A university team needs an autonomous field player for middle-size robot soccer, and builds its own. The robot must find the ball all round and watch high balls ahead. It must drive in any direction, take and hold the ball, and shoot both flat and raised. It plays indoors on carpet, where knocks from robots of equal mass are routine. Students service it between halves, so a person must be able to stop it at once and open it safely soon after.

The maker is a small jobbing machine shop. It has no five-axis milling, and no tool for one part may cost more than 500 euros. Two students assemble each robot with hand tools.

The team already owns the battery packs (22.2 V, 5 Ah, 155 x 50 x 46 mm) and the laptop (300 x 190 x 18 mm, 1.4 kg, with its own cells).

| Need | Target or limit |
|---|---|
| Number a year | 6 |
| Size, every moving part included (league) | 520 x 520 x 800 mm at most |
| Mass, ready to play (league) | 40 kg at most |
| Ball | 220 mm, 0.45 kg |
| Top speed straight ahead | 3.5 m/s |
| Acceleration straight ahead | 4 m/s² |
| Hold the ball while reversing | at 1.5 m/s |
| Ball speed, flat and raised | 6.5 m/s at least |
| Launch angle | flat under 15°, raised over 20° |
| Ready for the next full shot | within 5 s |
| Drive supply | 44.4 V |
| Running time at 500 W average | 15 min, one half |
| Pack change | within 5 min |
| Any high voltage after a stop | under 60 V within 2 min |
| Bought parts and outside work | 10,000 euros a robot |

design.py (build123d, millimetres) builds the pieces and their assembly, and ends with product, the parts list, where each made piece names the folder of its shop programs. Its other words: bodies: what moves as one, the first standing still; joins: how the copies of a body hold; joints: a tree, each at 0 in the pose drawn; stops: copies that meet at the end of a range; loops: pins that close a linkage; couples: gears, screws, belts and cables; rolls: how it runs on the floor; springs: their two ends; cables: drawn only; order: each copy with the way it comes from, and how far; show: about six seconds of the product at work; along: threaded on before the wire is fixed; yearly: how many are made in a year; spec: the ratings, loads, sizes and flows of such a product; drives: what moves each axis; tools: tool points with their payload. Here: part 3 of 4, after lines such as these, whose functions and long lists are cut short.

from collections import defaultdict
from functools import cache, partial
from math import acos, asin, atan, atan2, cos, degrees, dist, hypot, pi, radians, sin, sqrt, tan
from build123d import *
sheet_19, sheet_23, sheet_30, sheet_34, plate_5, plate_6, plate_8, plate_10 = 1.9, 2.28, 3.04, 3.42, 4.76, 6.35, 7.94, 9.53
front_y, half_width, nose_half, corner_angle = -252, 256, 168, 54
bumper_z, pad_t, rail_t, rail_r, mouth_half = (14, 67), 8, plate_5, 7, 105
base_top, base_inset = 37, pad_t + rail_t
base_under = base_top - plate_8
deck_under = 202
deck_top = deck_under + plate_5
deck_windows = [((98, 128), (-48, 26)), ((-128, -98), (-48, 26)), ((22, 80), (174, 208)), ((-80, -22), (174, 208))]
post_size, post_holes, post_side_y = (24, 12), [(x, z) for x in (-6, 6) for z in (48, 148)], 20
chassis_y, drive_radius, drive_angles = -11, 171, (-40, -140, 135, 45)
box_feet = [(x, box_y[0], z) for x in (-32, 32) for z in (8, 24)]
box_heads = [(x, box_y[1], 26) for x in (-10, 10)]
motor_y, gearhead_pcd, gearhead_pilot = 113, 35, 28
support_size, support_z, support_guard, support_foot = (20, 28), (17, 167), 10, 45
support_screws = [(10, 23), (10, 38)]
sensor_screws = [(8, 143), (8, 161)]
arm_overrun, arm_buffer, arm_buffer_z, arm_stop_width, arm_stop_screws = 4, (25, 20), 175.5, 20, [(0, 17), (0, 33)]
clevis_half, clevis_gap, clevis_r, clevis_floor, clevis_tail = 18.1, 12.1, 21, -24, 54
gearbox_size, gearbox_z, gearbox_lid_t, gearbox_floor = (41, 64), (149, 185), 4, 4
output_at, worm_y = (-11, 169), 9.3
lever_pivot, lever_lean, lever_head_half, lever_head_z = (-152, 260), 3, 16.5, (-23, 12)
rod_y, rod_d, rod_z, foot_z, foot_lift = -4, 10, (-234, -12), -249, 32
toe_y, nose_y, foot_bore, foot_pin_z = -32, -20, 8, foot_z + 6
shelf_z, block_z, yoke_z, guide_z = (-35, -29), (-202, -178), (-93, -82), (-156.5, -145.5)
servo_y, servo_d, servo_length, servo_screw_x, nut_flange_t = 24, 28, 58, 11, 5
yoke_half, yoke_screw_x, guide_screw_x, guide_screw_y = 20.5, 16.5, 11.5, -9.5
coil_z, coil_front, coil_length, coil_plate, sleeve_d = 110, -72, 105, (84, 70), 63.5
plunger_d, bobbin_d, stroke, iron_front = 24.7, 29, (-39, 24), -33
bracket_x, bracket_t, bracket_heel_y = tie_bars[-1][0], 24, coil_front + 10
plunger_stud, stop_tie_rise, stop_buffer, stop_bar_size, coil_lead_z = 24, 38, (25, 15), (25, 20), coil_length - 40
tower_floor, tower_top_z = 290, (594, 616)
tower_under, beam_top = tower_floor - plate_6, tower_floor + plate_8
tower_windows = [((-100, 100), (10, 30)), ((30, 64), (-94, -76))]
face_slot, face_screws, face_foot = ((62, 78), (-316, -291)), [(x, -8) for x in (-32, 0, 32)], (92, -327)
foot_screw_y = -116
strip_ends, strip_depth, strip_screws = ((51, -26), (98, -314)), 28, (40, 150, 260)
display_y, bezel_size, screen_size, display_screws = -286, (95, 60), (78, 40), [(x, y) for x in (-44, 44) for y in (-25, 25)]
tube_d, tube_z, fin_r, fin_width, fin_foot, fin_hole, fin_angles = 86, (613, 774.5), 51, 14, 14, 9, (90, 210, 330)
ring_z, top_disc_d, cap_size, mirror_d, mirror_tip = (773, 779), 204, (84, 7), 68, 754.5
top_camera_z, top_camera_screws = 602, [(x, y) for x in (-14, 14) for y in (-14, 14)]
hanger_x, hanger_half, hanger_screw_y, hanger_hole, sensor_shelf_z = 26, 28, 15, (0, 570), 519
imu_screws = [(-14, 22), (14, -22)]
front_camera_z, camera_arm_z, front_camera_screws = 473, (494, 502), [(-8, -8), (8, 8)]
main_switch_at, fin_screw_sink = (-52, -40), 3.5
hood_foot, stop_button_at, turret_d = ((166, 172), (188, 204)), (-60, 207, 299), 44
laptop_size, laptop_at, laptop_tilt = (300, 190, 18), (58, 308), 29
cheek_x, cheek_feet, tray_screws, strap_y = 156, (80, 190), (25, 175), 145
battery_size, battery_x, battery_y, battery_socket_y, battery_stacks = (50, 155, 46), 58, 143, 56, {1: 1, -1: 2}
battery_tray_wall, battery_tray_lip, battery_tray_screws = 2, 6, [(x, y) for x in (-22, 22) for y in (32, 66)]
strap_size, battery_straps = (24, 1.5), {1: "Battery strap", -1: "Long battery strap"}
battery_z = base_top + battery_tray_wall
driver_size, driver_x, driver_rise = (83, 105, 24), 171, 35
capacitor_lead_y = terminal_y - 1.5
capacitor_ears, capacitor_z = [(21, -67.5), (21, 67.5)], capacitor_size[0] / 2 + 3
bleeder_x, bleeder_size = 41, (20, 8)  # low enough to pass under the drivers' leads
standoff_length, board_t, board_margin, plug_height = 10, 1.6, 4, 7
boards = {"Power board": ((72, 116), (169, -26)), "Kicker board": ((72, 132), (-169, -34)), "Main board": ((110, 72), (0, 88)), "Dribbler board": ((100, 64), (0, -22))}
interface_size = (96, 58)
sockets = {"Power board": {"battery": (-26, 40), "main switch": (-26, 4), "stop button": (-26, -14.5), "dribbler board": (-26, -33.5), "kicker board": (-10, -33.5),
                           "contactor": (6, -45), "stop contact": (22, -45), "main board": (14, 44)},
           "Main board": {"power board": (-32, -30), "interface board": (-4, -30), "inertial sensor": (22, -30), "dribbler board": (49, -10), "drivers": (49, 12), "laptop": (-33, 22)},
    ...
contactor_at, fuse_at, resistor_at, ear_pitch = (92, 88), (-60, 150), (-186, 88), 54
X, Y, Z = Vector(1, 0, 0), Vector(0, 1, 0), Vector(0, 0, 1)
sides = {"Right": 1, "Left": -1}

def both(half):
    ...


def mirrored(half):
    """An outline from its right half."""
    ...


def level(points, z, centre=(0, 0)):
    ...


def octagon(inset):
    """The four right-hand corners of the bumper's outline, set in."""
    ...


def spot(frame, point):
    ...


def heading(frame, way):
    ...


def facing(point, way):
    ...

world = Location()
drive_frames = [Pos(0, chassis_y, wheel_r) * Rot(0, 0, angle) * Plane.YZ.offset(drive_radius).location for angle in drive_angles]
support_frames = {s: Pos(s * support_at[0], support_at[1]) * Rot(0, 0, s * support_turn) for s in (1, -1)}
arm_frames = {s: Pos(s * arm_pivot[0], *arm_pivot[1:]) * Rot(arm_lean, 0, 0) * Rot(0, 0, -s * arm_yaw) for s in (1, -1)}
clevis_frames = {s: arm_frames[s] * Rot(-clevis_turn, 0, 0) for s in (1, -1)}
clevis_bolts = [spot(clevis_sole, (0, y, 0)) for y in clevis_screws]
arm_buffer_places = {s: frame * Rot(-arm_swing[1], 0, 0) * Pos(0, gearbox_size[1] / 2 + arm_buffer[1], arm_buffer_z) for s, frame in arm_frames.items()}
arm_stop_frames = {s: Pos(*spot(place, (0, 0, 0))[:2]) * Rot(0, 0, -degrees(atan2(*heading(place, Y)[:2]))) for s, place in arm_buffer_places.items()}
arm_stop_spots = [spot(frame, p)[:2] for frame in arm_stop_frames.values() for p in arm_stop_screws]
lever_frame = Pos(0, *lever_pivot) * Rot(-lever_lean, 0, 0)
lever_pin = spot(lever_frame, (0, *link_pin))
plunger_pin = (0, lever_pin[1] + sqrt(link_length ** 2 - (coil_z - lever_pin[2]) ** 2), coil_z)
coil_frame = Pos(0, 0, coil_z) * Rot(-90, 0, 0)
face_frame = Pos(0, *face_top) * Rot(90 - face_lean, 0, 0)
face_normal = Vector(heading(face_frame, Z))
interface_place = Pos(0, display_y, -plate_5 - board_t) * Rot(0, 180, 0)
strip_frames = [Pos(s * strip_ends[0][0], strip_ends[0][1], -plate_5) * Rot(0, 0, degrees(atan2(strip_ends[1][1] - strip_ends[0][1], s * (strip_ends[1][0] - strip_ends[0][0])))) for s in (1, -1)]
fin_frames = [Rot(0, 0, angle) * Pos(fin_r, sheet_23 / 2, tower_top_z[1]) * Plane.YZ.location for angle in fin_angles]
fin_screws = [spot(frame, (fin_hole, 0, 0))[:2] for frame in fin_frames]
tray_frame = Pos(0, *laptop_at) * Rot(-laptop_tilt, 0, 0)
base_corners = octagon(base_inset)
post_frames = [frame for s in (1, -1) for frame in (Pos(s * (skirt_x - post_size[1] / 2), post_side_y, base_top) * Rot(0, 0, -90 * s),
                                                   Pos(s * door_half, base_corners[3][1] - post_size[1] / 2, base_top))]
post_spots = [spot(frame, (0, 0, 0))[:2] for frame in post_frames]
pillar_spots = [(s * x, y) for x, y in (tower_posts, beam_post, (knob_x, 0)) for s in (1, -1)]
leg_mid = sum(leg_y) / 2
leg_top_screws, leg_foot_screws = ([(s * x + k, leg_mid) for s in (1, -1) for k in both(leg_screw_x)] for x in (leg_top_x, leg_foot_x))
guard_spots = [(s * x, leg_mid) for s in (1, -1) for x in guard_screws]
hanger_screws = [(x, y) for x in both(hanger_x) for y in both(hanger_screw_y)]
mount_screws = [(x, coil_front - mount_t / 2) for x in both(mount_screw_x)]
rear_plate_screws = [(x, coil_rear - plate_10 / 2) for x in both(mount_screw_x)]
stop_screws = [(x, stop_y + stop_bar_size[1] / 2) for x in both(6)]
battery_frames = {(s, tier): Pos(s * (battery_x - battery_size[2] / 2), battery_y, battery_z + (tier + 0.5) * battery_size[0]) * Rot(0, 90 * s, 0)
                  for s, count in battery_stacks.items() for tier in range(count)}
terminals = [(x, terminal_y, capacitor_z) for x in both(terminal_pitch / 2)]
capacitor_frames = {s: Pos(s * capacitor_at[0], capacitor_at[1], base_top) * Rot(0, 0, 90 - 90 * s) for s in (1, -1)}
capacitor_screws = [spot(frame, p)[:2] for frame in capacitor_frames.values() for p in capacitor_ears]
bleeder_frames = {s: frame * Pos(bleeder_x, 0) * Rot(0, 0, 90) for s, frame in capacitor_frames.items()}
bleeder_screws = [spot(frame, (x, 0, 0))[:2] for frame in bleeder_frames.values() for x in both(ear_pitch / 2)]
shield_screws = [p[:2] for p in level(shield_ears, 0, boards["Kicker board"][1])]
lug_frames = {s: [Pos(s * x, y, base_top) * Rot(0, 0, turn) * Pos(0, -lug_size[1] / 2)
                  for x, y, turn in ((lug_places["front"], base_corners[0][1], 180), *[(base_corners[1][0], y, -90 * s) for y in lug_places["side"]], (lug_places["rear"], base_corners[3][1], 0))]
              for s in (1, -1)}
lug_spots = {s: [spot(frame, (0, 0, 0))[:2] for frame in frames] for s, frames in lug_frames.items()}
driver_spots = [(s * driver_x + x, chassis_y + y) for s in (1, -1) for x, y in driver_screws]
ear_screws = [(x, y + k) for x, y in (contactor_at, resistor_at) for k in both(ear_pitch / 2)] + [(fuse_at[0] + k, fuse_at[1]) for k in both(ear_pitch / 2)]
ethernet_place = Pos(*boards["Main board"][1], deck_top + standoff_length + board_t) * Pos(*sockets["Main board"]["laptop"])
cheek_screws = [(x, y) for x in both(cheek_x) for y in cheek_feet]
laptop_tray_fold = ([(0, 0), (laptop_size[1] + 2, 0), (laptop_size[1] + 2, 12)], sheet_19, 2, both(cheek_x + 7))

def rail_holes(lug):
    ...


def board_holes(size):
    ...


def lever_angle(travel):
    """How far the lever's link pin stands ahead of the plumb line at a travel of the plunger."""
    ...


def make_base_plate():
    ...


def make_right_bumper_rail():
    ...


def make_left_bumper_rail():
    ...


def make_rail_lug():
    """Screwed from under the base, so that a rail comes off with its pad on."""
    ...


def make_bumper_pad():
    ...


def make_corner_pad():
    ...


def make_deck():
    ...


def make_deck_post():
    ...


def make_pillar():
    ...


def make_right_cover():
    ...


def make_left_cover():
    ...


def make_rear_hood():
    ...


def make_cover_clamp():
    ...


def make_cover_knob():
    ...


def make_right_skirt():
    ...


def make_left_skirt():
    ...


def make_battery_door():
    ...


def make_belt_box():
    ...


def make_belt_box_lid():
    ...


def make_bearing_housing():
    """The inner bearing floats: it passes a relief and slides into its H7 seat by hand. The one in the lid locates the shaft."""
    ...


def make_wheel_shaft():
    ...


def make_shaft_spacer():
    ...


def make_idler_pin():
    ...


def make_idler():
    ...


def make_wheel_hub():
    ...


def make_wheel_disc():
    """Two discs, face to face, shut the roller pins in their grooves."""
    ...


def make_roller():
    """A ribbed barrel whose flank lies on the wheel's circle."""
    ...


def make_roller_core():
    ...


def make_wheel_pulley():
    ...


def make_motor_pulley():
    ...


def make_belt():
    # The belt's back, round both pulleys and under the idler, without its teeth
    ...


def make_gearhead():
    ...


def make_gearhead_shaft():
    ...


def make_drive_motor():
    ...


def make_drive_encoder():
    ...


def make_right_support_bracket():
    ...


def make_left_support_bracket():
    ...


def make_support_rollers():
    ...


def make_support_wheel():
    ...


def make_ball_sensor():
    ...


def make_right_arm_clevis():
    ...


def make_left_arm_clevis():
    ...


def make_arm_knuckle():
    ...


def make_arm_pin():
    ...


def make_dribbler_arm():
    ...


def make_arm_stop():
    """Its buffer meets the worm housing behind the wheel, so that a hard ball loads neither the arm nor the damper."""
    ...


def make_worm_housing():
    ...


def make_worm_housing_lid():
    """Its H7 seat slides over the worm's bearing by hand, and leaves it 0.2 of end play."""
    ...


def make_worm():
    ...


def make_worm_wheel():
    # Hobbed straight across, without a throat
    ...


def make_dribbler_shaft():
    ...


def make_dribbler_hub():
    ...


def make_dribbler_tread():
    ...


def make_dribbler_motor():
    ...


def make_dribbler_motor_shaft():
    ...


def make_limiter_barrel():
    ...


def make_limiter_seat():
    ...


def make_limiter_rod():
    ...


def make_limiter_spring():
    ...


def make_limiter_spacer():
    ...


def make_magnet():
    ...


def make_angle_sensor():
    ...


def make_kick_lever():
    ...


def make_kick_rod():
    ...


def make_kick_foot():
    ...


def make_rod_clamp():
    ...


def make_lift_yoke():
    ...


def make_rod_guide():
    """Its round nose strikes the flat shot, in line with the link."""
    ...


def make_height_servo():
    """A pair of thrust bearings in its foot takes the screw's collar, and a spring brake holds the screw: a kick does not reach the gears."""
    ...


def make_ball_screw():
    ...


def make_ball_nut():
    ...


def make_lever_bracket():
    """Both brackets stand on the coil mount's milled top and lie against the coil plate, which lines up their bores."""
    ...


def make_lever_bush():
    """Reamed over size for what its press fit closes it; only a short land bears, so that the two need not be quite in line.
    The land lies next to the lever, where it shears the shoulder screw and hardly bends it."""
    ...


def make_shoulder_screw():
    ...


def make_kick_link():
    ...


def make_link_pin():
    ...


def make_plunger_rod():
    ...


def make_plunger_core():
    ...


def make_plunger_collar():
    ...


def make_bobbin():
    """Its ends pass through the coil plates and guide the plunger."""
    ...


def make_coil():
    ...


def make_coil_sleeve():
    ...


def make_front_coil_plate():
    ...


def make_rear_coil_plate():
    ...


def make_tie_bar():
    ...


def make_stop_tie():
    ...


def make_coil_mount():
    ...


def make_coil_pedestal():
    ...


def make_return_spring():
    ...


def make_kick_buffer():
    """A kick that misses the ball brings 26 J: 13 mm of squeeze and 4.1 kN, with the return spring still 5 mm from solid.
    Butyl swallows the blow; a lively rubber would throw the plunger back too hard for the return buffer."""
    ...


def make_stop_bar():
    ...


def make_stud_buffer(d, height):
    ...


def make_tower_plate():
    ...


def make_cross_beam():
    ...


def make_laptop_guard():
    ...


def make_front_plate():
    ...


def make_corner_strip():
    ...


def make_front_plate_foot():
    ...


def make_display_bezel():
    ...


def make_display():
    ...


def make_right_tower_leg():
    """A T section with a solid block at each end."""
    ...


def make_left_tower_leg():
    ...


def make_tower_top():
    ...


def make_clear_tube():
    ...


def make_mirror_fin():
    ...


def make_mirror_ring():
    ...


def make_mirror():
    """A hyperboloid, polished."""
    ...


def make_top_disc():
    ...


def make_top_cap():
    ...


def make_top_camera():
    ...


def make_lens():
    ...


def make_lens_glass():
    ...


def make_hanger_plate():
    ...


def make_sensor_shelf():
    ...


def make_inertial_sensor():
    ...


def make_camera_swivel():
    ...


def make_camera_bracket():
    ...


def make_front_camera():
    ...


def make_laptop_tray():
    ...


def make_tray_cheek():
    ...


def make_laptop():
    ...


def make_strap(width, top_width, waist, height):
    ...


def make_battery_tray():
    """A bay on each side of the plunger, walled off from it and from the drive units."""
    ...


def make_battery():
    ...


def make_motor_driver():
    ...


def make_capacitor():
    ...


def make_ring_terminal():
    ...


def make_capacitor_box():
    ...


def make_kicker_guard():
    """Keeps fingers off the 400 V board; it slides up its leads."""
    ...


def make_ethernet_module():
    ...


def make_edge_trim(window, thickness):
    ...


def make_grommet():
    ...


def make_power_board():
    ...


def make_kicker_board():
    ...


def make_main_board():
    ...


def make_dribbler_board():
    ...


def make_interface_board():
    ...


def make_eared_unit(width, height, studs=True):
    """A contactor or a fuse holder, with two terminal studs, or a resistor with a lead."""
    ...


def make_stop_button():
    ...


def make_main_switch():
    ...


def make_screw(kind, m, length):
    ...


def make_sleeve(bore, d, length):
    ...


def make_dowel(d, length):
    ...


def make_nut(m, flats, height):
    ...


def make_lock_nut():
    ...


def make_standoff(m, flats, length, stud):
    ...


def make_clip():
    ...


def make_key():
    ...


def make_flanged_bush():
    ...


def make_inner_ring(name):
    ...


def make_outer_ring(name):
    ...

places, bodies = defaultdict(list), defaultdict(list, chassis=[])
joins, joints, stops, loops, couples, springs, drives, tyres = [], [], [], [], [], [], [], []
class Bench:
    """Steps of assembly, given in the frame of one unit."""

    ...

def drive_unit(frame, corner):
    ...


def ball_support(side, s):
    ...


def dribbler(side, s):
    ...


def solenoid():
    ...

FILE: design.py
def kick_lever():
    bench, rod = Bench(lever_frame, "kick lever"), Bench(lever_frame * Pos(0, rod_y), "kick height")
    on_shelf, middle = Pos(0, servo_y, shelf_z[1]), sum(yoke_z) / 2
    lever = bench.put("Kick lever")
    servo, screw, nut = bench.step([bench.copy("Height servo", on_shelf), bench.copy("Ball screw", on_shelf, "height screw"), bench.copy("Ball nut", Pos(0, servo_y, yoke_z[0]), "kick height")], Y, 45)
    bench.screws("Cap", 3, 12, [(x, servo_y, shelf_z[0]) for x in both(servo_screw_x)], -Z, locked=True)  # the driver passes through the nut's empty flange holes
    bench.put("Lift yoke", world, Y, 45, "kick height")
    bench.screws("Cap", 3, 12, [(x, servo_y, yoke_z[0] - nut_flange_t) for x in both(servo_screw_x)], -Z, "kick height", locked=True)
    joins.append([rod.put("Kick rod"), rod.put("Kick foot", world, -Z, 18), "press"])
    pin = rod.put("Dowel 3x12", facing((-6, 0, foot_pin_z), X), X, 15)
    joins.extend([pin, held, "press"] for held in ("Kick foot-1", "Kick rod-1"))
    bench.fit("kick rod", rod, -Z, 200)
    bench.put("Rod clamp", world, -Y, 20, "kick height")
    bench.screws("Countersunk", 3, 25, [(x, -15, middle) for x in both(yoke_screw_x)], -Y, "kick height", locked=True)
    bench.screws("Countersunk", 3, 16, [(0, -15, middle)], -Y, "kick height", locked=True)
    bench.put("Rod guide", world, -Y, 20)
    bench.screws("Cap", 3, 20, [(x, guide_screw_y, sum(guide_z) / 2) for x in both(guide_screw_x)], -Y, locked=True)
    swing = [lever_angle(end) - lever_angle(0) for end in stroke]
    bench.joint("kick lever", "chassis", (0, 0, 0), -X, range=swing)
    stops.extend({"joint": "kick lever", "at": at, "between": ["Plunger collar-1", buffer]} for at, buffer in zip(swing, ("Return buffer-1", "Kick buffer-1")))
    bench.joint("kick height", "kick lever", (0, rod_y, middle), Z, "slide", range=[0, foot_lift])
    bench.joint("height screw", "kick lever", (0, servo_y, shelf_z[1]), Z)
    couples.append({"follows": "height screw", "drive": "kick height", "ratio": -180, "between": [screw, nut], "unit": True})
    stops.extend([{"joint": "kick height", "at": 0, "between": [nut, screw]}, {"joint": "kick height", "at": foot_lift, "between": ["Kick foot-1", lever]}])
    drives.append({"joint": "kick height", "by": [servo, screw], "rated": 60, "peak": 120, "speed": 35, "brake": True})
    return bench


def capacitor_unit(s):
    bench = Bench(capacitor_frames[s])
    can = bench.put("Capacitor")
    bench.step([bench.copy("Ring terminal", Pos(*at) * Rot(0, -lean, 0)) for at, lean in zip(terminals, both(25))], Y, 15)
    bench.step([bench.copy("Ring terminal", Pos(0, 1) * Pos(*at) * Rot(0, 180 + lean, 0)) for at, lean in zip(terminals, both(25))], Y, 15)  # the bleeder's
    bench.screws("Button", 5, 8, [(x, y + 2, z) for x, y, z in terminals], Y)
    joins.append([bench.put("Capacitor box", world, Z, 60), can, "glue"])
    return bench


def hood_unit():
    bench = Bench()
    bench.put("Rear hood")
    bench.put("Stop button", Pos(*stop_button_at), Z, 45)
    bench.spread("Stop button nut", [(*stop_button_at[:2], stop_button_at[2] - plate_5)], -Z, 40)
    return bench


def mount_board(bench, piece, size, place):
    bench.spread("Standoff M3x10", [spot(place, p) for p in level(board_holes(size), 0)], Vector(heading(place, Z)), 10)
    bench.put(piece, place * Pos(0, 0, standoff_length), heading(place, Z), 30)
    bench.screws("Button", 3, 8, [spot(place, p) for p in level(board_holes(size), standoff_length + board_t)], heading(place, Z))


def deck_unit():
    bench = Bench()
    bench.put("Deck")
    bench.spread("Pillar", level(pillar_spots, deck_top), Z, 10)
    bench.screws("Button", 5, 16, level(pillar_spots, deck_under), -Z)
    bench.step([bench.copy("Tray cheek", Pos(x, 0)) for x in both(cheek_x)], Z, 10)
    bench.screws("Countersunk", 4, 12, level(cheek_screws, deck_under), -Z)
    bench.step([bench.copy("Arm stop", frame) for frame in arm_stop_frames.values()], Z, 10)
    bench.screws("Countersunk", 5, 16, level(arm_stop_spots, deck_under), -Z, locked=True)
    for piece, shift in (("Side edge trim", 0), ("Side edge trim", -sum(deck_windows[0][0])), ("Rear edge trim", 0), ("Rear edge trim", -sum(deck_windows[2][0]))):
        joins.append([bench.put(piece, Pos(shift, 0, deck_under), Z, 10), "Deck-1", "glue"])
    for place in arm_buffer_places.values():
        bench.spread("Arm buffer", [place.position], heading(place, -Y), 15)
    for piece, (size, at) in boards.items():
        mount_board(bench, piece, size, Pos(*at, deck_top))
    joins.append([bench.put("Ethernet module", ethernet_place, Z, 20), "Main board-1", "solder"])  # it plugs into soldered strips
    bench.put("Contactor", Pos(*contactor_at, deck_top) * Rot(0, 0, 90), Z, 40)
    bench.put("Fuse holder", Pos(*fuse_at, deck_top), Z, 40)
    bench.put("Charging resistor", Pos(*resistor_at, deck_top) * Rot(0, 0, 90), Z, 40)
    bench.put("Kicker guard", Pos(*boards["Kicker board"][1], deck_top), Z, 90)
    bench.screws("Button", 4, 10, level(ear_screws + shield_screws, deck_top + 5), Z)
    return bench


def fit_lens(bench, point, way):
    bench.step([bench.copy(piece, facing(point, way)) for piece in ("Lens", "Lens glass")], way, 10)


def vision_head():
    bench, shelf = Bench(), Bench()
    shelf.put("Sensor shelf", Pos(0, 0, sensor_shelf_z))
    shelf.put("Inertial sensor", Pos(0, 0, sensor_shelf_z + plate_6), Z, 10)
    shelf.screws("Cap", 3, 8, level(imu_screws, sensor_shelf_z + plate_6 + 3), Z)
    shelf.put("Camera swivel", world, -Z, 10)
    shelf.put("Camera bracket", world, -Z, 10)
    shelf.screws("Cap", 5, 30, [(0, 0, camera_arm_z[0])], -Z, locked=True)
    shelf.screws("Set", 4, 10, [(0, -12.5, (camera_arm_z[1] + sensor_shelf_z) / 2)], -Y)
    shelf.put("Front camera", Pos(0, 0, front_camera_z), -X, 40)
    shelf.screws("Countersunk", 3, 12, [(21, y, front_camera_z + z) for y, z in front_camera_screws], X)
    fit_lens(shelf, (0, -21, front_camera_z), -Y)

    bench.put("Tower top")
    bench.put("Top camera", Pos(0, 0, top_camera_z), Z, 20)
    bench.screws("Cap", 3, 12, level(top_camera_screws, tower_top_z[0]), -Z)
    bench.step([bench.copy("Hanger plate", Pos(x, 0)) for x in both(hanger_x)], -Z, 10)
    bench.screws("Cap", 3, 20, level(hanger_screws, tube_z[0] - 6), Z)
    fit_lens(bench, (0, 0, top_camera_z + 28), Z)
    bench.fit("sensor shelf", shelf, -Z, 25)
    bench.screws("Countersunk", 3, 12, level(hanger_screws, sensor_shelf_z), -Z)
    return bench


def mirror_unit():
    bench = Bench()
    bench.put("Mirror ring")
    bench.step([bench.copy("Mirror fin", frame) for frame in fin_frames], -Z, 10)
    bench.screws("Countersunk", 3, 10, level(fin_screws, ring_z[1]), Z)
    bench.put("Mirror", world, -Z, 170)
    bench.put("Top disc", Pos(0, 0, ring_z[1]), Z, 10)
    bench.put("Top cap", Pos(0, 0, ring_z[1] + sheet_19), Z, 10)
    bench.screws("Button", 5, 16, [(0, 0, ring_z[1] + sheet_19 + cap_size[1] / 2)], Z)
    return bench

def tower():
    bench, face = Bench(), Bench(face_frame)
    plate = face.put("Front plate")
    face.step([face.copy("Corner strip", frame) for frame in strip_frames], -Z, 10)
    face.screws("Countersunk", 3, 12, [spot(frame, (x, 0, plate_5)) for frame in strip_frames for x in strip_screws], Z)
    face.put("Display", Pos(0, display_y), -Z, 35)
    mount_board(face, "Interface board", interface_size, interface_place)
    joins.append([face.put("Display bezel", Pos(0, display_y), Z, 10), plate, "glue"])

    bench.put("Tower plate")
    joins.extend([bench.put(piece, Pos(0, 0, tower_under), Z, 10), "Tower plate-1", "glue"] for piece in ("Tower edge trim", "Display edge trim"))
    bench.put("Cross beam", world, Z, 10)
    bench.step([bench.copy(f"{side} tower leg") for side in sides], Z, 10)
    bench.screws("Cap", 5, 25, level(leg_foot_screws, tower_under), -Z)
    bench.step([bench.copy("Laptop guard", Pos(0, leg_mid) * Rot(0, 0, angle)) for angle in (0, 180)], Z, 10)
    bench.screws("Cap", 4, 25, level(guard_spots, tower_under), -Z)
    bench.put("Main switch", Pos(*main_switch_at, tower_floor), -Z, 35)
    bench.spread("Main switch nut", [(*main_switch_at, tower_floor)], Z, 30)
    bench.fit("vision head", vision_head(), Z, 160)
    bench.screws("Cap", 5, 25, level(leg_top_screws, tower_top_z[1] - 5.5), Z)
    bench.put("Clear tube", Pos(0, 0, tube_z[0]), Z, 95)
    bench.fit("mirror", mirror_unit(), Z, 170)
    for x, y in fin_screws:
        bench.put("Cap screw M3x25", facing((x, y, tower_top_z[0] + fin_screw_sink), -Z), path=[(0, 0, -160), (0, 4 * y, 0)])
    bench.step([bench.copy("Front plate foot", Pos(x, 0)) for x in both(face_foot[0])], Z, 10)
    bench.screws("Cap", 5, 25, [(x, foot_screw_y, tower_floor + 19) for x in both(face_foot[0])], Z)
    bench.fit("front plate", face, face_normal, 60)
    bench.spread("Washer M6", [spot(face_frame, p) for p in level(face_screws, 0)], face_normal, 5)
    bench.screws("Button", 6, 16, [spot(face_frame, p) for p in level(face_screws, 1.6)], face_normal)
    bench.screws("Countersunk", 5, 16, [spot(face_frame, p) for p in level(mirrored([face_foot]), 0)], face_normal)
    return bench


def robot():
    bench = Bench()
    bench.put("Base plate")
    for side, s in sides.items():
        bench.fit(f"{side.lower()} ball support", ball_support(side, s), heading(support_frames[s], X * -s), 45)
        bench.screws("Cap", 5, 25, [spot(support_frames[s], (s * x, y, base_top)) for x, y in support_screws], Z)
    bench.put("Coil pedestal", world, Z, 10)
    bench.fit("solenoid", solenoid(), Z, 60)
    bench.screws("Cap", 5, 60, level(mount_screws, base_under), -Z, locked=True)
    bench.screws("Button", 5, 16, level(rear_plate_screws, base_under), -Z, locked=True)
    bench.fit("kick lever", kick_lever(), -Y, 130)
    for s in (1, -1):
        bench.spread("Shoulder screw", [(0, *lever_pivot)], X * s, 45, "kick lever")
    bench.put("Kick link", Plane(plunger_pin, x_dir=Vector(lever_pin) - Vector(plunger_pin), z_dir=X).location, body="kick link", path=[heading(lever_frame, Z * -40), (120, 0, 0)])
    for at, body in ((plunger_pin, "plunger"), (lever_pin, "kick lever")):
        bench.put("Link pin", Pos(*at) * Rot(0, 90, 0), -X, 25, body)
        bench.put("Clip", Pos(*at) * Rot(0, 90, 0) * Pos(0, 0, 9.15), Z, 20, body)
    bench.joint("kick link", "plunger", plunger_pin, X)
    loops.append({"between": ["kick link", "kick lever"], "at": lever_pin, "axis": (1, 0, 0)})

    for side, s in sides.items():
        bench.fit(f"{side.lower()} capacitor", capacitor_unit(s), Z, 250)
        bench.fit(f"{side.lower()} dribbler unit", dribbler(side, s), Vector(0.3 * s, -0.3, 1).normalized(), 260)
        bench.screws("Button", 5, 16, [(*spot(clevis_frames[s], p)[:2], base_under) for p in clevis_bolts], -Z)
    bench.step([bench.copy("Bleeder resistor", frame) for frame in bleeder_frames.values()], Z, 40)  # it stays wired to its capacitor, and empties it when the plug is drawn
    bench.screws("Cap", 4, 12, level(capacitor_screws + bleeder_screws, base_top + 5), Z, locked=True)
    for z in (base_top, base_top + 2 + driver_rise):
        bench.step([bench.copy("Motor driver", Pos(s * driver_x, chassis_y, z) * Rot(0, 0, 90 - 90 * s)) for s in (1, -1)], Z, 40)
        if z == base_top:
            bench.spread("Standoff M4x35", level(driver_spots, z + 2), Z, 30)
    bench.screws("Button", 4, 8, level(driver_spots, z + 2), Z)
    bench.put("Battery tray", Pos(0, battery_y, base_top), Y, 190)
    bench.screws("Cap", 4, 12, level(battery_tray_screws, base_top + 5, (0, battery_y)), Z, locked=True)

    for frame, corner in zip(drive_frames, ("front right", "front left", "rear left", "rear right")):
        bench.fit(f"{corner} drive", drive_unit(frame, corner), path=[(0, 0, 1.5), heading(frame, Z * 260)])
        bench.screws("Button", 5, 16, [(*spot(frame, p)[:2], base_under) for p in box_feet], -Z)
    bench.step([bench.copy("Deck post", frame) for frame in post_frames], Z, 170)
    bench.screws("Button", 5, 16, level(post_spots, base_under), -Z)
    bench.fit("deck", deck_unit(), Z, 180)
    bench.screws("Button", 5, 12, [(*spot(frame, p)[:2], deck_top) for frame in drive_frames for p in box_heads] + [(x, bracket_heel_y, deck_top) for x in both(bracket_x)], Z, clear=90)
    bench.screws("Button", 5, 16, level(post_spots, deck_top), Z)
    bench.screws("Cap", 4, 12, level(stop_screws, deck_top), Z)
    bench.fit("tower", tower(), Z, 80)
    bench.screws("Button", 5, 16, level(pillar_spots[:2], tower_floor), Z)
    bench.screws("Countersunk", 5, 25, level(pillar_spots[2:4], beam_top), Z)
    up = heading(tray_frame, Z)
    tray = bench.put("Laptop tray", tray_frame * Plane.YZ.location, up, 60)
    bench.screws("Button", 4, 10, [spot(tray_frame, (x, y, 0)) for x in both(cheek_x) for y in tray_screws], up)
    laptop = bench.put("Laptop", tray_frame, up, 80)
    strap = bench.put("Laptop strap", tray_frame * Pos(0, strap_y, -sheet_19), in_place="tied")
    joins.extend([[strap, laptop, "tie"], [strap, tray, "tie"]])  # closed by hook and loop

    for side, s in sides.items():
        bumper = Bench()
        rail = bumper.put(f"{side} bumper rail")
        for lug in lug_frames[s]:
            bumper.put("Rail lug", lug, Z, 35)
            bumper.screws("Countersunk", 4, 12, *rail_holes(lug))
        pad = bumper.put("Bumper pad", Pos(0, 0, sum(bumper_z) / 2) * Rot(0, 90 - 90 * s, 0), X * s, 260)
        joins.append([pad, rail, "glue"])
        (x0, y0), (x1, y1) = octagon(0)[:2]
        corner = Pos(s * (x0 + x1) / 2, (y0 + y1) / 2, bumper_z[0]) * Rot(0, 0, s * corner_angle) * Rot(90, 0, 0)
        joins.append([bumper.put("Corner pad", corner, heading(corner, Z), 10), pad, "glue"])
        bench.fit(f"{side.lower()} bumper", bumper, X * s, 260)
        bench.screws("Button", 5, 16, level(lug_spots[s], base_under), -Z)
        bench.put(f"{side} skirt", world, Vector(s, 1, 0).normalized(), 120)
    outside = post_size[1] / 2 + sheet_19
    for frame, column in zip(post_frames, (1, 1, -1, -1)):
        bench.screws("Button", 4, 10, [spot(frame, (x, outside, z)) for x, z in post_holes if x * column > 0], heading(frame, Y))
    for s, piece in battery_straps.items():
        sill = battery_size[0] + battery_tray_lip + 1
        packs = [bench.put("Battery", battery_frames[s, tier], path=[(0, 0, sill - tier * battery_size[0]), (0, 200, 0)]) for tier in range(battery_stacks[s])]
        strap = bench.put(piece, Pos(s * battery_x, battery_y, base_under), in_place="tied")
        joins.extend([strap, held, "tie"] for held in [*packs, "Base plate-1"])  # closed by hook and loop
    bench.put("Battery door", Pos(0, base_corners[3][1] + sheet_19) * Rot(90, 0, 0), Y, 30)
    bench.screws("Button", 4, 10, [spot(frame, (x, outside, z)) for frame, column in zip(post_frames[1::2], (-1, 1)) for x, z in post_holes if x * column > 0], Y)
    for side, s in sides.items():
        bench.put(f"{side} cover", path=[(0, 0, 8), (220 * s, 0, 0)])
    bench.fit("hood", hood_unit(), path=[(0, 0, 130), (0, 280, 0)])
    bench.spread("Cover clamp", level(pillar_spots[4:], tower_floor), Z, 10)
    bench.spread("Cover knob", level(pillar_spots[4:], tower_floor + sheet_30), Z, 25)
    return bench


order = robot().steps
screw_sizes = {name: (name.split()[0], *map(float, name.split()[2][1:].split("x"))) for name in places if " screw M" in name}
stack_heights = {s: battery_z - base_under + count * battery_size[0] for s, count in battery_stacks.items()}
battery_strap_sizes = {s: (battery_size[2], battery_size[2] - 4.6, height - 2.3, height) for s, height in stack_heights.items()}
laptop_strap_size = (2 * laptop_tray_fold[3][1], laptop_size[0], sheet_19, sheet_19 + laptop_size[2])


# ---------------------------------------------------------------- harness

def port(frame, point, way, body="chassis"):
    """Where a lead leaves a part, and which way."""
    return body, Vector(spot(frame, point)), Vector(heading(frame, way))


def socket(board, name):
    frame = Pos(*boards[board][1], deck_top) if board in boards else face_frame * interface_place
    return port(frame, (*sockets[board][name], standoff_length + board_t + plug_height), Z)


def driver(s, tier, y, z=0):
    """The sockets of a driver: supply at -30, motor at -10, encoder at 10, bus at 30."""
    return port(world, (s * (driver_x - driver_size[0] / 2 + 5), chassis_y + s * y, base_top + tier * (driver_rise + 2) + 13 + z), X * -s)


def pack(s, tier, x):
    """The socket of a pack, which faces outward; in the left bay plus is its lower half."""
    return port(battery_frames[s, tier], (x, battery_socket_y, battery_size[2] - 3), Z)


def run(body, d, points):
    """Straight lengths, with bends of 3.5 diameters' radius between them."""
    points = [Vector(p) for p in points]
    ways = [(b - a).normalized() for a, b in zip(points, points[1:])]
    marks = [(points[0], ways[0])]
    for corner, before, after in zip(points[1:], ways, ways[1:]):
        reach = 3.5 * d * tan(radians(before.get_angle(after) / 2))
        marks += [(corner - before * reach, before), (corner + after * reach, after)] if reach > 0.5 else [(corner, after)]
    return [[body, tuple(point), tuple(way)] for point, way in (*marks, (points[-1], ways[-1]))]


def lead(d, colour, start, end, corners, carried=()):
    """A lead from a moving part is tied to it as far as "carried" goes, and hangs in a loop from there to its first corner."""
    (body, a, out), (_, b, back) = start, end
    first, rest = [a, a + out * 4.5 * d, *carried], [*corners, b + back * 4.5 * d, b]
    through = run(body, d, first + rest) if body == "chassis" else run(body, d, first) + run("chassis", d, rest)
    return {"d": d, "finish": f"{colour} rubber", "through": through}


power, kicker, main, actuator, interface = (partial(socket, board) for board in (*boards, "Interface board"))
fuse_studs = [port(Pos(*fuse_at, deck_top), (-12, 4, 17), Y), port(Pos(*fuse_at, deck_top), (16, 0, 17), X)]
stop_contacts = [port(Pos(*stop_button_at), (9.5, y, -36.5), X) for y in both(3)]
contactor_studs = [port(Pos(*contactor_at, deck_top), point, way) for point, way in (((0, 16, 39), Y), ((0, -16, 39), -Y), ((-4, -12, 39), -X), ((16, 0, 15), X))]
motor_leads = [port(frame, (0, motor_y - 15, -112), -Y) for frame in drive_frames]
encoder_leads = [port(frame, (15 * hand, motor_y - 6, -128), X * hand) for frame, hand in zip(drive_frames, (1, -1, 1, -1))]
dribbler_leads = {s: port(arm_frames[s], (13 * s, worm_y, gearbox_z[0] - 73.5), X * s, f"{side.lower()} arm") for side, s in sides.items()}
down_arm = {s: [spot(arm_frames[s], (31 * s, worm_y, 40))] for s in (1, -1)}
angle_leads = {s: port(clevis_frames[s], (-s * (clevis_half + 5), 0, 10), Z) for s in (1, -1)}
ball_leads = {s: port(support_frames[s], (s * (sensor_screws[0][0] + 6), support_size[1] / 2 + 5, 152), X * s) for s in (1, -1)}
capacitor_leads = {s: port(capacitor_frames[s], (0, capacitor_lead_y, capacitor_z + 16), Z) for s in (1, -1)}
coil_lead = port(coil_frame, (-27, 0, coil_front + plate_10 + coil_lead_z), -X)
laptop_ports = [port(tray_frame, (x, 0, 6), -Y) for x in (-60, 20, 60)]

# Supply rails
#   Motors   44.4 V, 40 A  two 6S packs in series, 40 A fuse, contactor, four drivers; 6 mm2 to the contactor, 4 mm2 from there
#   Boards   22.2 V, 9 A lasting, 15 A while the kicker charges   one 6S pack, 15 A fuse on the power board, main switch; 16 A plugs, twin 1.5 mm2
#   Armed    22.2 V, 14 A  from the boards' rail through the stop button's first contact to the dribbler board (8 A) and the kicker board (6 A while it charges, 8 A fuse); twin 1.5 mm2
#   Stop     22.2 V, 0.15 A  through its second contact to the contactor's coil alone: the button drops every drive, and so does drawing its plugs to take the hood away
#   Logic    5 V, 1 A      one converter on the power board, for main board, interface board, display and inertial sensor; one on the dribbler board, for its encoders and sensors (the angle sensors at 3.3 V)
#   Kick     400 V, 88 A pulse  regulated 100 W boost stage on the kicker board with a separate cut-out at 422 V; two capacitors of 2000 uF, recharged in 3 to 4 s;
#                               they are fed through the charging resistor; a neon lamp shows the charge, which is under 60 V a minute after the armed rail drops
#   Cameras  5 V, 0.9 A each    USB ports of the laptop, which has its own cells
# Motors and inputs
#   Wheel motors, 4      one driver each, 10 A; 5 mm lead with phases and Hall lines; encoders to the same driver, 3 mm; drivers on the main board's first CAN bus, 3 mm
#   Dribbler motors, 2   bridges on the dribbler board, 3.5 A; 4 mm lead with the encoder's cores, looped at the arm's pivot
#   Height servo         third bridge on the dribbler board, 1 A, and a transistor for its brake, 0.1 A; 3 mm lead with the encoder's cores, looped behind the lever's pivot
#   Kick coil            four transistors on the kicker board; twisted pair, 5 mm
#   Arm angle and ball sensors, 2 each   analog inputs of the dribbler board; 2.5 mm
#   Inertial sensor      serial port of the main board, 3 mm; keys and display through the interface board, 4 mm; laptop by Ethernet, 4 mm
# But for the motor rail's single cores, a lead is one jacket round all its cores; plugs and the ties beside them are left out
cables = [
    # Motor rail
    lead(5, "red", pack(-1, 1, -6), pack(-1, 0, 6), []),
    lead(5, "red", pack(-1, 0, -8), fuse_studs[0], [(-96, 164, 80), (-94, 180, 150), (-72, 180, 185)]),
    lead(5, "red", fuse_studs[1], contactor_studs[0], [(60, 150, 232)]),
    lead(4, "red", contactor_studs[1], driver(1, 1, -34, 2.5), [(102, 11, 205), (116, -37, 125)]),
    lead(4, "red", contactor_studs[2], driver(-1, 1, -34, 2.5), [(39, 28, 216), (-110, 20, 210), (-121, 12, 138)]),
    lead(4, "black", pack(-1, 1, 14), driver(1, 1, -26, 2.5), [(-98, 192, 156), (-40, 165, 168), (40, 120, 165), (75, 80, 112), (98, -12, 100)]),
    lead(4, "black", pack(-1, 1, 8), driver(-1, 1, -26, 2.5), [(-98, 178, 122), (-89.3, 152, 122), (-89.3, 110, 122), (-96, 40, 101)]),
    *[lead(4, colour, driver(s, 1, y, -2.5), driver(s, 0, y), []) for s in (1, -1) for colour, y in (("red", -34), ("black", -26))],
    # Wheel motors, their encoders and the drivers' bus
    lead(5, "black", motor_leads[0], driver(1, 1, -10), [(76, -39, 99)]),
    lead(5, "black", motor_leads[1], driver(-1, 1, -10), [(-62, -38, 104)]),
    lead(5, "black", motor_leads[2], driver(-1, 0, -10), [(-104, 11, 82)]),
    lead(5, "black", motor_leads[3], driver(1, 0, -10), [(103, -8, 84)]),
    lead(3, "grey", encoder_leads[0], driver(1, 1, 10), [(70, -17, 147)]),
    lead(3, "grey", encoder_leads[1], driver(-1, 1, 10), [(-68, -23, 151)]),
    lead(3, "grey", encoder_leads[2], driver(-1, 0, 10), [(-86, 8, 107)]),
    lead(3, "grey", encoder_leads[3], driver(1, 0, 10), [(87, 7, 106)]),
    lead(3, "violet", main("drivers"), driver(1, 1, 34), [(66, 76, 235), (112, 22, 209), (123, 14, 188)]),
    lead(3, "violet", driver(1, 1, 26), driver(1, 0, 26), []),
    lead(3, "violet", driver(1, 0, 34), driver(-1, 0, 34), [(110, 61, 52), (-111, 61, 55), (-107, -26, 50)]),
    lead(3, "violet", driver(-1, 0, 26), driver(-1, 1, 26), []),
    # Boards' rail and stop circuit
    lead(5, "red", pack(1, 0, 0), power("battery"), [(92, 180, 105), (80, 125, 118), (110, 49, 150), (108, -15, 239)]),
    lead(5, "red", power("main switch"), port(Pos(*main_switch_at, tower_under), (0, 14, -14), Y), [(100, -18, 281)]),
    lead(5, "red", power("stop button"), stop_contacts[0], [(174, 40, 262), (176, 160, 262), (144, 204, 262.5)]),
    lead(3, "red", power("stop contact"), stop_contacts[1], [(184, 40, 262), (182, 162, 262), (146, 210, 262.5)]),
    lead(3, "red", power("contactor"), contactor_studs[3], [(146, 48, 238)]),
    lead(5, "red", power("dribbler board"), actuator("power board"), []),
    lead(5, "red", power("kicker board"), kicker("power board"), [(69, -91, 278), (-41, -80, 278), (-100, -78, 274), (-154, -93, 272)]),
    # Signals
    lead(3, "grey", power("main board"), main("power board"), [(47, 63, 286)]),
    lead(3, "violet", main("dribbler board"), actuator("main board"), []),
    lead(3, "grey", actuator("kicker board"), kicker("dribbler board"), [(-40, -10, 262), (-187, -93, 266)]),
    lead(4, "black", main("interface board"), interface("main board"), [(38, -80, 279), (37, -88, 291)]),
    lead(1, "grey", interface("display"), port(face_frame, (-interface_size[0] / 2, display_y - 15, -plate_5 - 1.2), -X), [(-53, -110, 314)]),
    lead(4, "blue", port(ethernet_place, (0, -3, 16.5), -Y), laptop_ports[1], [(-13, 28, 279), (-4, 22, 288)]),
    # Up the tower
    lead(3, "black", main("inertial sensor"), port(world, (0, 18, sensor_shelf_z + plate_6 + 9), Y), [(58, 26, 281), (80, 34, 402), (54, 34, 501)]),
    lead(4, "black", laptop_ports[2], port(world, (0, 12, front_camera_z), Y), [(67, 51, 342), (52, 48, 434)]),
    lead(4, "black", laptop_ports[0], port(world, (0, 0, top_camera_z + 6), -Z), [(-66, 48, 424), (-53, 32, 496), (-43, 29, 582), (-4, 29, 585)]),
    # Kicker
    lead(4, "orange", kicker("left capacitor"), capacitor_leads[-1], [(-168, 14, 268), (-123, -12, 266), (-119, -38, 196), (-88, -52, 146), (-74, -53, 122)]),
    lead(4, "orange", kicker("right capacitor"), capacitor_leads[1], [(-150, 14, 270), (-118, 12, 270), (-114, 10, 196), (-48, -9, 160), (44, -9, 150), (74, 47, 120)]),
    *[lead(2.5, "orange", port(bleeder_frames[s], (21, -7, 6.5), X), port(capacitor_frames[s], (0, capacitor_lead_y, 9), X),
           [spot(capacitor_frames[s], (bleeder_x + 7, capacitor_lead_y, 7))]) for s in (1, -1)],
    lead(5, "orange", kicker("coil"), coil_lead, [(-186, 14, 277), (-112, -4, 277), (-110, -2, 180), (-75, 2, 125)]),
    lead(4, "orange", kicker("charging resistor"), port(Pos(*resistor_at, deck_top), (0, -12, 12), Z), [(-152, -42, 268), (-198, 2, 268), (-186, 76, 268)]),
    # Dribblers and kick height
    lead(4, "black", dribbler_leads[1], actuator("right dribbler"), [(108, -118, 92), (110, -115, 95), (105, -40, 205), (74, -39, 237)], down_arm[1]),
    lead(4, "black", dribbler_leads[-1], actuator("left dribbler"), [(-108, -118, 92), (-108, -95, 104), (-109, -42, 206), (-49, -43, 240)], down_arm[-1]),
    lead(3, "black", port(lever_frame, (0, servo_y + servo_d / 2, 8), Y, "kick lever"), actuator("height servo"), [(-12, -68, 250), (-8, -58, 245)]),
    lead(2.5, "black", angle_leads[1], actuator("right angle"), [(48, -97, 200), (48, -80, 231), (48, -50, 238)]),
    lead(2.5, "black", angle_leads[-1], actuator("left angle"), [(-48, -109, 153), (-48, -88, 236), (-47, -49, 262)]),
    lead(2.5, "black", ball_leads[1], actuator("right ball"), [(103, -176, 185), (115, -159, 204), (106, -88, 222)]),
    lead(2.5, "black", ball_leads[-1], actuator("left ball"), [(-101, -178, 177), (-115, -158, 205), (-106, -86, 225)]),
]

if __name__ == "__main__":
    assembly = Compound(children=[
        *[place * make_base_plate() for place in places["Base plate"]],  # Base plate
        *[place * make_right_support_bracket() for place in places["Right support bracket"]],  # Right support bracket
        *[place * make_support_wheel() for place in places["Support wheel"]],  # Support wheel
        *[place * make_support_rollers() for place in places["Support rollers"]],  # Support rollers
        *[place * make_ball_sensor() for place in places["Ball sensor"]],  # Ball sensor
        *[place * make_left_support_bracket() for place in places["Left support bracket"]],  # Left support bracket
        *[place * make_coil_pedestal() for place in places["Coil pedestal"]],  # Coil pedestal
        *[place * make_bobbin() for place in places["Bobbin"]],  # Bobbin
        *[place * make_coil() for place in places["Coil"]],  # Coil
        *[place * make_coil_sleeve() for place in places["Coil sleeve"]],  # Coil sleeve
        *[place * make_grommet() for place in places["Grommet"]],  # Grommet
        *[place * make_rear_coil_plate() for place in places["Rear coil plate"]],  # Rear coil plate
        *[place * make_stop_tie() for place in places["Stop tie"]],  # Stop tie
        *[place * make_tie_bar() for place in places["Tie bar"]],  # Tie bar
        *[place * make_front_coil_plate() for place in places["Front coil plate"]],  # Front coil plate
        *[place * make_coil_mount() for place in places["Coil mount"]],  # Coil mount
        *[place * make_lever_bracket() for place in places["Lever bracket"]],  # Lever bracket
        *[place * make_lever_bush() for place in places["Lever bush"]],  # Lever bush
        *[place * make_plunger_core() for place in places["Plunger core"]],  # Plunger core
        *[place * make_plunger_rod() for place in places["Plunger rod"]],  # Plunger rod
        *[place * make_kick_buffer() for place in places["Kick buffer"]],  # Kick buffer
        *[place * make_return_spring() for place in places["Return spring"]],  # Return spring
        *[place * make_plunger_collar() for place in places["Plunger collar"]],  # Plunger collar
        *[place * make_stop_bar() for place in places["Stop bar"]],  # Stop bar
        *[place * make_stud_buffer(*stop_buffer) for place in places["Return buffer"]],  # Return buffer
        *[place * make_kick_lever() for place in places["Kick lever"]],  # Kick lever
        *[place * make_height_servo() for place in places["Height servo"]],  # Height servo
        *[place * make_ball_screw() for place in places["Ball screw"]],  # Ball screw
        *[place * make_ball_nut() for place in places["Ball nut"]],  # Ball nut
        *[place * make_lift_yoke() for place in places["Lift yoke"]],  # Lift yoke
        *[place * make_kick_rod() for place in places["Kick rod"]],  # Kick rod
        *[place * make_kick_foot() for place in places["Kick foot"]],  # Kick foot
        *[place * make_rod_clamp() for place in places["Rod clamp"]],  # Rod clamp
        *[place * make_rod_guide() for place in places["Rod guide"]],  # Rod guide
        *[place * make_shoulder_screw() for place in places["Shoulder screw"]],  # Shoulder screw
        *[place * make_kick_link() for place in places["Kick link"]],  # Kick link
        *[place * make_link_pin() for place in places["Link pin"]],  # Link pin
        *[place * make_clip() for place in places["Clip"]],  # Clip
        *[place * make_capacitor_box() for place in places["Capacitor box"]],  # Capacitor box
        *[place * make_capacitor() for place in places["Capacitor"]],  # Capacitor
        *[place * make_right_arm_clevis() for place in places["Right arm clevis"]],  # Right arm clevis
        *[place * make_flanged_bush() for place in places["Flanged bush"]],  # Flanged bush
        *[place * make_arm_knuckle() for place in places["Arm knuckle"]],  # Arm knuckle
        *[place * make_arm_pin() for place in places["Arm pin"]],  # Arm pin
        *[place * make_magnet() for place in places["Magnet"]],  # Magnet
        *[place * make_angle_sensor() for place in places["Angle sensor"]],  # Angle sensor
        *[place * make_limiter_barrel() for place in places["Limiter barrel"]],  # Limiter barrel
        *[place * make_limiter_rod() for place in places["Limiter rod"]],  # Limiter rod
        *[place * make_limiter_spring() for place in places["Limiter spring"]],  # Limiter spring
        *[place * make_limiter_seat() for place in places["Limiter seat"]],  # Limiter seat
        *[place * make_limiter_spacer() for place in places["Limiter spacer"]],  # Limiter spacer
        *[place * make_dribbler_arm() for place in places["Dribbler arm"]],  # Dribbler arm
        *[place * make_worm_housing() for place in places["Worm housing"]],  # Worm housing
        *[place * make_dribbler_motor() for place in places["Dribbler motor"]],  # Dribbler motor
        *[place * make_dribbler_motor_shaft() for place in places["Dribbler motor shaft"]],  # Dribbler motor shaft
        *[place * make_worm_wheel() for place in places["Worm wheel"]],  # Worm wheel
        *[place * make_dribbler_shaft() for place in places["Dribbler shaft"]],  # Dribbler shaft
        *[place * make_worm() for place in places["Worm"]],  # Worm
        *[place * make_worm_housing_lid() for place in places["Worm housing lid"]],  # Worm housing lid
        *[place * make_dribbler_hub() for place in places["Dribbler hub"]],  # Dribbler hub
        *[place * make_dribbler_tread() for place in places["Dribbler tread"]],  # Dribbler tread
        *[place * make_left_arm_clevis() for place in places["Left arm clevis"]],  # Left arm clevis
        *[place * make_motor_driver() for place in places["Motor driver"]],  # Motor driver
        *[place * make_battery_tray() for place in places["Battery tray"]],  # Battery tray
        *[place * make_belt_box() for place in places["Belt box"]],  # Belt box
        *[place * make_bearing_housing() for place in places["Bearing housing"]],  # Bearing housing
        *[place * make_gearhead() for place in places["Gearhead"]],  # Gearhead
        *[place * make_drive_motor() for place in places["Drive motor"]],  # Drive motor
        *[place * make_drive_encoder() for place in places["Drive encoder"]],  # Drive encoder
        *[place * make_gearhead_shaft() for place in places["Gearhead shaft"]],  # Gearhead shaft
        *[place * make_wheel_shaft() for place in places["Wheel shaft"]],  # Wheel shaft
        *[place * make_shaft_spacer() for place in places["Shaft spacer"]],  # Shaft spacer
        *[place * make_key() for place in places["Key"]],  # Key
        *[place * make_wheel_pulley() for place in places["Wheel pulley"]],  # Wheel pulley
        *[place * make_motor_pulley() for place in places["Motor pulley"]],  # Motor pulley
        *[place * make_belt() for place in places["Belt"]],  # Belt
        *[place * make_idler_pin() for place in places["Idler pin"]],  # Idler pin
        *[place * make_idler() for place in places["Idler"]],  # Idler
        *[place * make_lock_nut() for place in places["Lock nut"]],  # Lock nut
        *[place * make_belt_box_lid() for place in places["Belt box lid"]],  # Belt box lid
        *[place * make_wheel_hub() for place in places["Wheel hub"]],  # Wheel hub
        *[place * make_wheel_disc() for place in places["Wheel disc"]],  # Wheel disc
        *[place * make_roller_core() for place in places["Roller core"]],  # Roller core
        *[place * make_roller() for place in places["Roller"]],  # Roller
        *[place * make_deck_post() for place in places["Deck post"]],  # Deck post
        *[place * make_deck() for place in places["Deck"]],  # Deck
        *[place * make_pillar() for place in places["Pillar"]],  # Pillar
        *[place * make_tray_cheek() for place in places["Tray cheek"]],  # Tray cheek
        *[place * make_power_board() for place in places["Power board"]],  # Power board
        *[place * make_kicker_board() for place in places["Kicker board"]],  # Kicker board
        *[place * make_main_board() for place in places["Main board"]],  # Main board
        *[place * make_dribbler_board() for place in places["Dribbler board"]],  # Dribbler board
        *[place * make_ethernet_module() for place in places["Ethernet module"]],  # Ethernet module
        *[place * make_kicker_guard() for place in places["Kicker guard"]],  # Kicker guard
        *[place * make_laptop_tray() for place in places["Laptop tray"]],  # Laptop tray
        *[place * make_front_plate() for place in places["Front plate"]],  # Front plate
        *[place * make_corner_strip() for place in places["Corner strip"]],  # Corner strip
        *[place * make_display() for place in places["Display"]],  # Display
        *[place * make_interface_board() for place in places["Interface board"]],  # Interface board
        *[place * make_display_bezel() for place in places["Display bezel"]],  # Display bezel
        *[place * make_tower_plate() for place in places["Tower plate"]],  # Tower plate
        *[place * make_cross_beam() for place in places["Cross beam"]],  # Cross beam
        *[place * make_right_tower_leg() for place in places["Right tower leg"]],  # Right tower leg
        *[place * make_left_tower_leg() for place in places["Left tower leg"]],  # Left tower leg
        *[place * make_laptop_guard() for place in places["Laptop guard"]],  # Laptop guard
        *[place * make_stop_button() for place in places["Stop button"]],  # Stop button
        *[place * make_main_switch() for place in places["Main switch"]],  # Main switch
        *[place * make_sensor_shelf() for place in places["Sensor shelf"]],  # Sensor shelf
        *[place * make_inertial_sensor() for place in places["Inertial sensor"]],  # Inertial sensor
        *[place * make_camera_swivel() for place in places["Camera swivel"]],  # Camera swivel
        *[place * make_camera_bracket() for place in places["Camera bracket"]],  # Camera bracket
        *[place * make_front_camera() for place in places["Front camera"]],  # Front camera
        *[place * make_lens() for place in places["Lens"]],  # Lens
        *[place * make_lens_glass() for place in places["Lens glass"]],  # Lens glass
        *[place * make_tower_top() for place in places["Tower top"]],  # Tower top
        *[place * make_top_camera() for place in places["Top camera"]],  # Top camera
        *[place * make_hanger_plate() for place in places["Hanger plate"]],  # Hanger plate
        *[place * make_front_plate_foot() for place in places["Front plate foot"]],  # Front plate foot
        *[place * make_clear_tube() for place in places["Clear tube"]],  # Clear tube
        *[place * make_mirror_ring() for place in places["Mirror ring"]],  # Mirror ring
        *[place * make_mirror_fin() for place in places["Mirror fin"]],  # Mirror fin
        *[place * make_mirror() for place in places["Mirror"]],  # Mirror
        *[place * make_top_disc() for place in places["Top disc"]],  # Top disc
        *[place * make_top_cap() for place in places["Top cap"]],  # Top cap
        *[place * make_laptop() for place in places["Laptop"]],  # Laptop
        *[place * make_right_bumper_rail() for place in places["Right bumper rail"]],  # Right bumper rail
        *[place * make_rail_lug() for place in places["Rail lug"]],  # Rail lug
        *[place * make_bumper_pad() for place in places["Bumper pad"]],  # Bumper pad
        *[place * make_corner_pad() for place in places["Corner pad"]],  # Corner pad
        *[place * make_right_skirt() for place in places["Right skirt"]],  # Right skirt
        *[place * make_left_bumper_rail() for place in places["Left bumper rail"]],  # Left bumper rail
        *[place * make_left_skirt() for place in places["Left skirt"]],  # Left skirt
        *[place * make_battery() for place in places["Battery"]],  # Battery
        *[place * make_battery_door() for place in places["Battery door"]],  # Battery door
        *[place * make_right_cover() for place in places["Right cover"]],  # Right cover
        *[place * make_left_cover() for place in places["Left cover"]],  # Left cover
        *[place * make_rear_hood() for place in places["Rear hood"]],  # Rear hood
        *[place * make_cover_clamp() for place in places["Cover clamp"]],  # Cover clamp
        *[place * make_cover_knob() for place in places["Cover knob"]],  # Cover knob
        *[place * make_strap(*battery_strap_sizes[1]) for place in places["Battery strap"]],  # Battery strap
        *[place * make_strap(*battery_strap_sizes[-1]) for place in places["Long battery strap"]],  # Long battery strap

        *[place * make_arm_stop() for place in places["Arm stop"]],  # Arm stop
        *[place * make_stud_buffer(*arm_buffer) for place in places["Arm buffer"]],  # Arm buffer
        *[place * make_ring_terminal() for place in places["Ring terminal"]],  # Ring terminal
        *[place * make_eared_unit(*bleeder_size, False) for place in places["Bleeder resistor"]],  # Bleeder resistor
        *[place * make_inner_ring("6001") for place in places["Bearing 6001 inner ring"]],  # Bearing 6001 inner ring
        *[place * make_outer_ring("6001") for place in places["Bearing 6001 outer ring"]],  # Bearing 6001 outer ring
        *[place * make_inner_ring("684") for place in places["Bearing 684 inner ring"]],  # Bearing 684 inner ring
        *[place * make_outer_ring("684") for place in places["Bearing 684 outer ring"]],  # Bearing 684 outer ring
        *[place * make_inner_ring("686") for place in places["Bearing 686 inner ring"]],  # Bearing 686 inner ring
        *[place * make_outer_ring("686") for place in places["Bearing 686 outer ring"]],  # Bearing 686 outer ring
        *[place * make_inner_ring("F688") for place in places["Bearing F688 inner ring"]],  # Bearing F688 inner ring
        *[place * make_outer_ring("F688") for place in places["Bearing F688 outer ring"]],  # Bearing F688 outer ring
        *[place * make_screw("Button", 3, 8) for place in places["Button screw M3x8"]],  # Button screw M3x8
        *[place * make_screw("Button", 3, 8) for place in places["Button screw M3x8 with thread lock"]],  # Button screw M3x8 with thread lock
        *[place * make_screw("Button", 4, 10) for place in places["Button screw M4x10"]],  # Button screw M4x10
        *[place * make_screw("Button", 4, 16) for place in places["Button screw M4x16"]],  # Button screw M4x16
        *[place * make_screw("Button", 4, 8) for place in places["Button screw M4x8"]],  # Button screw M4x8
        *[place * make_screw("Button", 5, 12) for place in places["Button screw M5x12"]],  # Button screw M5x12
        *[place * make_screw("Button", 5, 12) for place in places["Button screw M5x12 with thread lock"]],  # Button screw M5x12 with thread lock
        *[place * make_screw("Button", 5, 16) for place in places["Button screw M5x16"]],  # Button screw M5x16
        *[place * make_screw("Button", 5, 16) for place in places["Button screw M5x16 with thread lock"]],  # Button screw M5x16 with thread lock
        *[place * make_screw("Button", 5, 8) for place in places["Button screw M5x8"]],  # Button screw M5x8
        *[place * make_screw("Button", 6, 16) for place in places["Button screw M6x16"]],  # Button screw M6x16
        *[place * make_screw("Cap", 3, 12) for place in places["Cap screw M3x12"]],  # Cap screw M3x12
        *[place * make_screw("Cap", 3, 12) for place in places["Cap screw M3x12 with thread lock"]],  # Cap screw M3x12 with thread lock
        *[place * make_screw("Cap", 3, 16) for place in places["Cap screw M3x16"]],  # Cap screw M3x16
        *[place * make_screw("Cap", 3, 20) for place in places["Cap screw M3x20"]],  # Cap screw M3x20
        *[place * make_screw("Cap", 3, 20) for place in places["Cap screw M3x20 with thread lock"]],  # Cap screw M3x20 with thread lock
        *[place * make_screw("Cap", 3, 25) for place in places["Cap screw M3x25"]],  # Cap screw M3x25
        *[place * make_screw("Cap", 3, 8) for place in places["Cap screw M3x8"]],  # Cap screw M3x8
        *[place * make_screw("Cap", 4, 12) for place in places["Cap screw M4x12"]],  # Cap screw M4x12
        *[place * make_screw("Cap", 4, 12) for place in places["Cap screw M4x12 with thread lock"]],  # Cap screw M4x12 with thread lock
        *[place * make_screw("Cap", 4, 25) for place in places["Cap screw M4x25 with thread lock"]],  # Cap screw M4x25 with thread lock
        *[place * make_screw("Cap", 4, 25) for place in places["Cap screw M4x25"]],  # Cap screw M4x25
        *[place * make_screw("Cap", 5, 20) for place in places["Cap screw M5x20 with thread lock"]],  # Cap screw M5x20 with thread lock
        *[place * make_screw("Cap", 5, 25) for place in places["Cap screw M5x25"]],  # Cap screw M5x25
        *[place * make_screw("Cap", 5, 30) for place in places["Cap screw M5x30 with thread lock"]],  # Cap screw M5x30 with thread lock
        *[place * make_screw("Cap", 5, 35) for place in places["Cap screw M5x35 with thread lock"]],  # Cap screw M5x35 with thread lock
        *[place * make_screw("Cap", 5, 60) for place in places["Cap screw M5x60 with thread lock"]],  # Cap screw M5x60 with thread lock
        *[place * make_eared_unit(32, 36) for place in places["Contactor"]],  # Contactor
        *[place * make_screw("Countersunk", 2.5, 10) for place in places["Countersunk screw M2.5x10"]],  # Countersunk screw M2.5x10
        *[place * make_screw("Countersunk", 3, 10) for place in places["Countersunk screw M3x10"]],  # Countersunk screw M3x10
        *[place * make_screw("Countersunk", 3, 12) for place in places["Countersunk screw M3x12"]],  # Countersunk screw M3x12
        *[place * make_screw("Countersunk", 3, 12) for place in places["Countersunk screw M3x12 with thread lock"]],  # Countersunk screw M3x12 with thread lock
        *[place * make_screw("Countersunk", 3, 16) for place in places["Countersunk screw M3x16"]],  # Countersunk screw M3x16
        *[place * make_screw("Countersunk", 3, 16) for place in places["Countersunk screw M3x16 with thread lock"]],  # Countersunk screw M3x16 with thread lock
        *[place * make_screw("Countersunk", 3, 25) for place in places["Countersunk screw M3x25 with thread lock"]],  # Countersunk screw M3x25 with thread lock
        *[place * make_screw("Countersunk", 4, 12) for place in places["Countersunk screw M4x12"]],  # Countersunk screw M4x12
        *[place * make_screw("Countersunk", 5, 16) for place in places["Countersunk screw M5x16"]],  # Countersunk screw M5x16
        *[place * make_screw("Countersunk", 5, 16) for place in places["Countersunk screw M5x16 with thread lock"]],  # Countersunk screw M5x16 with thread lock
        *[place * make_screw("Countersunk", 5, 20) for place in places["Countersunk screw M5x20 with thread lock"]],  # Countersunk screw M5x20 with thread lock
        *[place * make_screw("Countersunk", 5, 25) for place in places["Countersunk screw M5x25"]],  # Countersunk screw M5x25
        *[place * make_screw("Countersunk", 6, 20) for place in places["Countersunk screw M6x20 with thread lock"]],  # Countersunk screw M6x20 with thread lock
        *[place * make_edge_trim(tower_windows[1], plate_6) for place in places["Display edge trim"]],  # Display edge trim
        *[place * make_dowel(3, 12) for place in places["Dowel 3x12"]],  # Dowel 3x12
        *[place * make_dowel(4, 20) for place in places["Dowel 4x20"]],  # Dowel 4x20
        *[place * make_dowel(4, 36) for place in places["Dowel 4x36"]],  # Dowel 4x36
        *[place * make_dowel(6, 28) for place in places["Dowel 6x28"]],  # Dowel 6x28
        *[place * make_eared_unit(18, 14) for place in places["Fuse holder"]],  # Fuse holder
        *[place * make_eared_unit(20, 12, False) for place in places["Charging resistor"]],  # Charging resistor
        *[place * make_strap(*laptop_strap_size) for place in places["Laptop strap"]],  # Laptop strap
        *[place * make_nut(12, 15, 3) for place in places["Main switch nut"]],  # Main switch nut
        *[place * make_edge_trim(deck_windows[2], plate_5) for place in places["Rear edge trim"]],  # Rear edge trim
        *[place * make_screw("Set", 3, 4) for place in places["Set screw M3x4 with thread lock"]],  # Set screw M3x4 with thread lock
        *[place * make_screw("Set", 4, 10) for place in places["Set screw M4x10"]],  # Set screw M4x10
        *[place * make_screw("Set", 4, 5) for place in places["Set screw M4x5 with thread lock"]],  # Set screw M4x5 with thread lock
        *[place * make_edge_trim(deck_windows[0], plate_5) for place in places["Side edge trim"]],  # Side edge trim
        *[place * make_standoff(3, 5.5, standoff_length, 6) for place in places["Standoff M3x10"]],  # Standoff M3x10
        *[place * make_standoff(4, 7, driver_rise, 8) for place in places["Standoff M4x35"]],  # Standoff M4x35
        *[place * make_sleeve(22, 29, 5) for place in places["Stop button nut"]],  # Stop button nut
        *[place * make_sleeve(4.2, 9, 1.15) for place in places["Thrust bearing seat washer"]],  # Thrust bearing seat washer
        *[place * make_sleeve(4, 8.8, 2.8) for place in places["Thrust bearing shaft washer"]],  # Thrust bearing shaft washer
        *[place * make_edge_trim(tower_windows[0], plate_6) for place in places["Tower edge trim"]],  # Tower edge trim
        *[place * make_sleeve(5.3, 10, 1) for place in places["Washer M5"]],  # Washer M5
        *[place * make_sleeve(6.4, 12, 1.6) for place in places["Washer M6"]],  # Washer M6
        *[place * make_sleeve(3.2, 9, 0.8) for place in places["Wide washer M3"]],  # Wide washer M3
        *[place * make_sleeve(5.3, 15, 2) for place in places["Wide washer M5"]],  # Wide washer M5
    ])
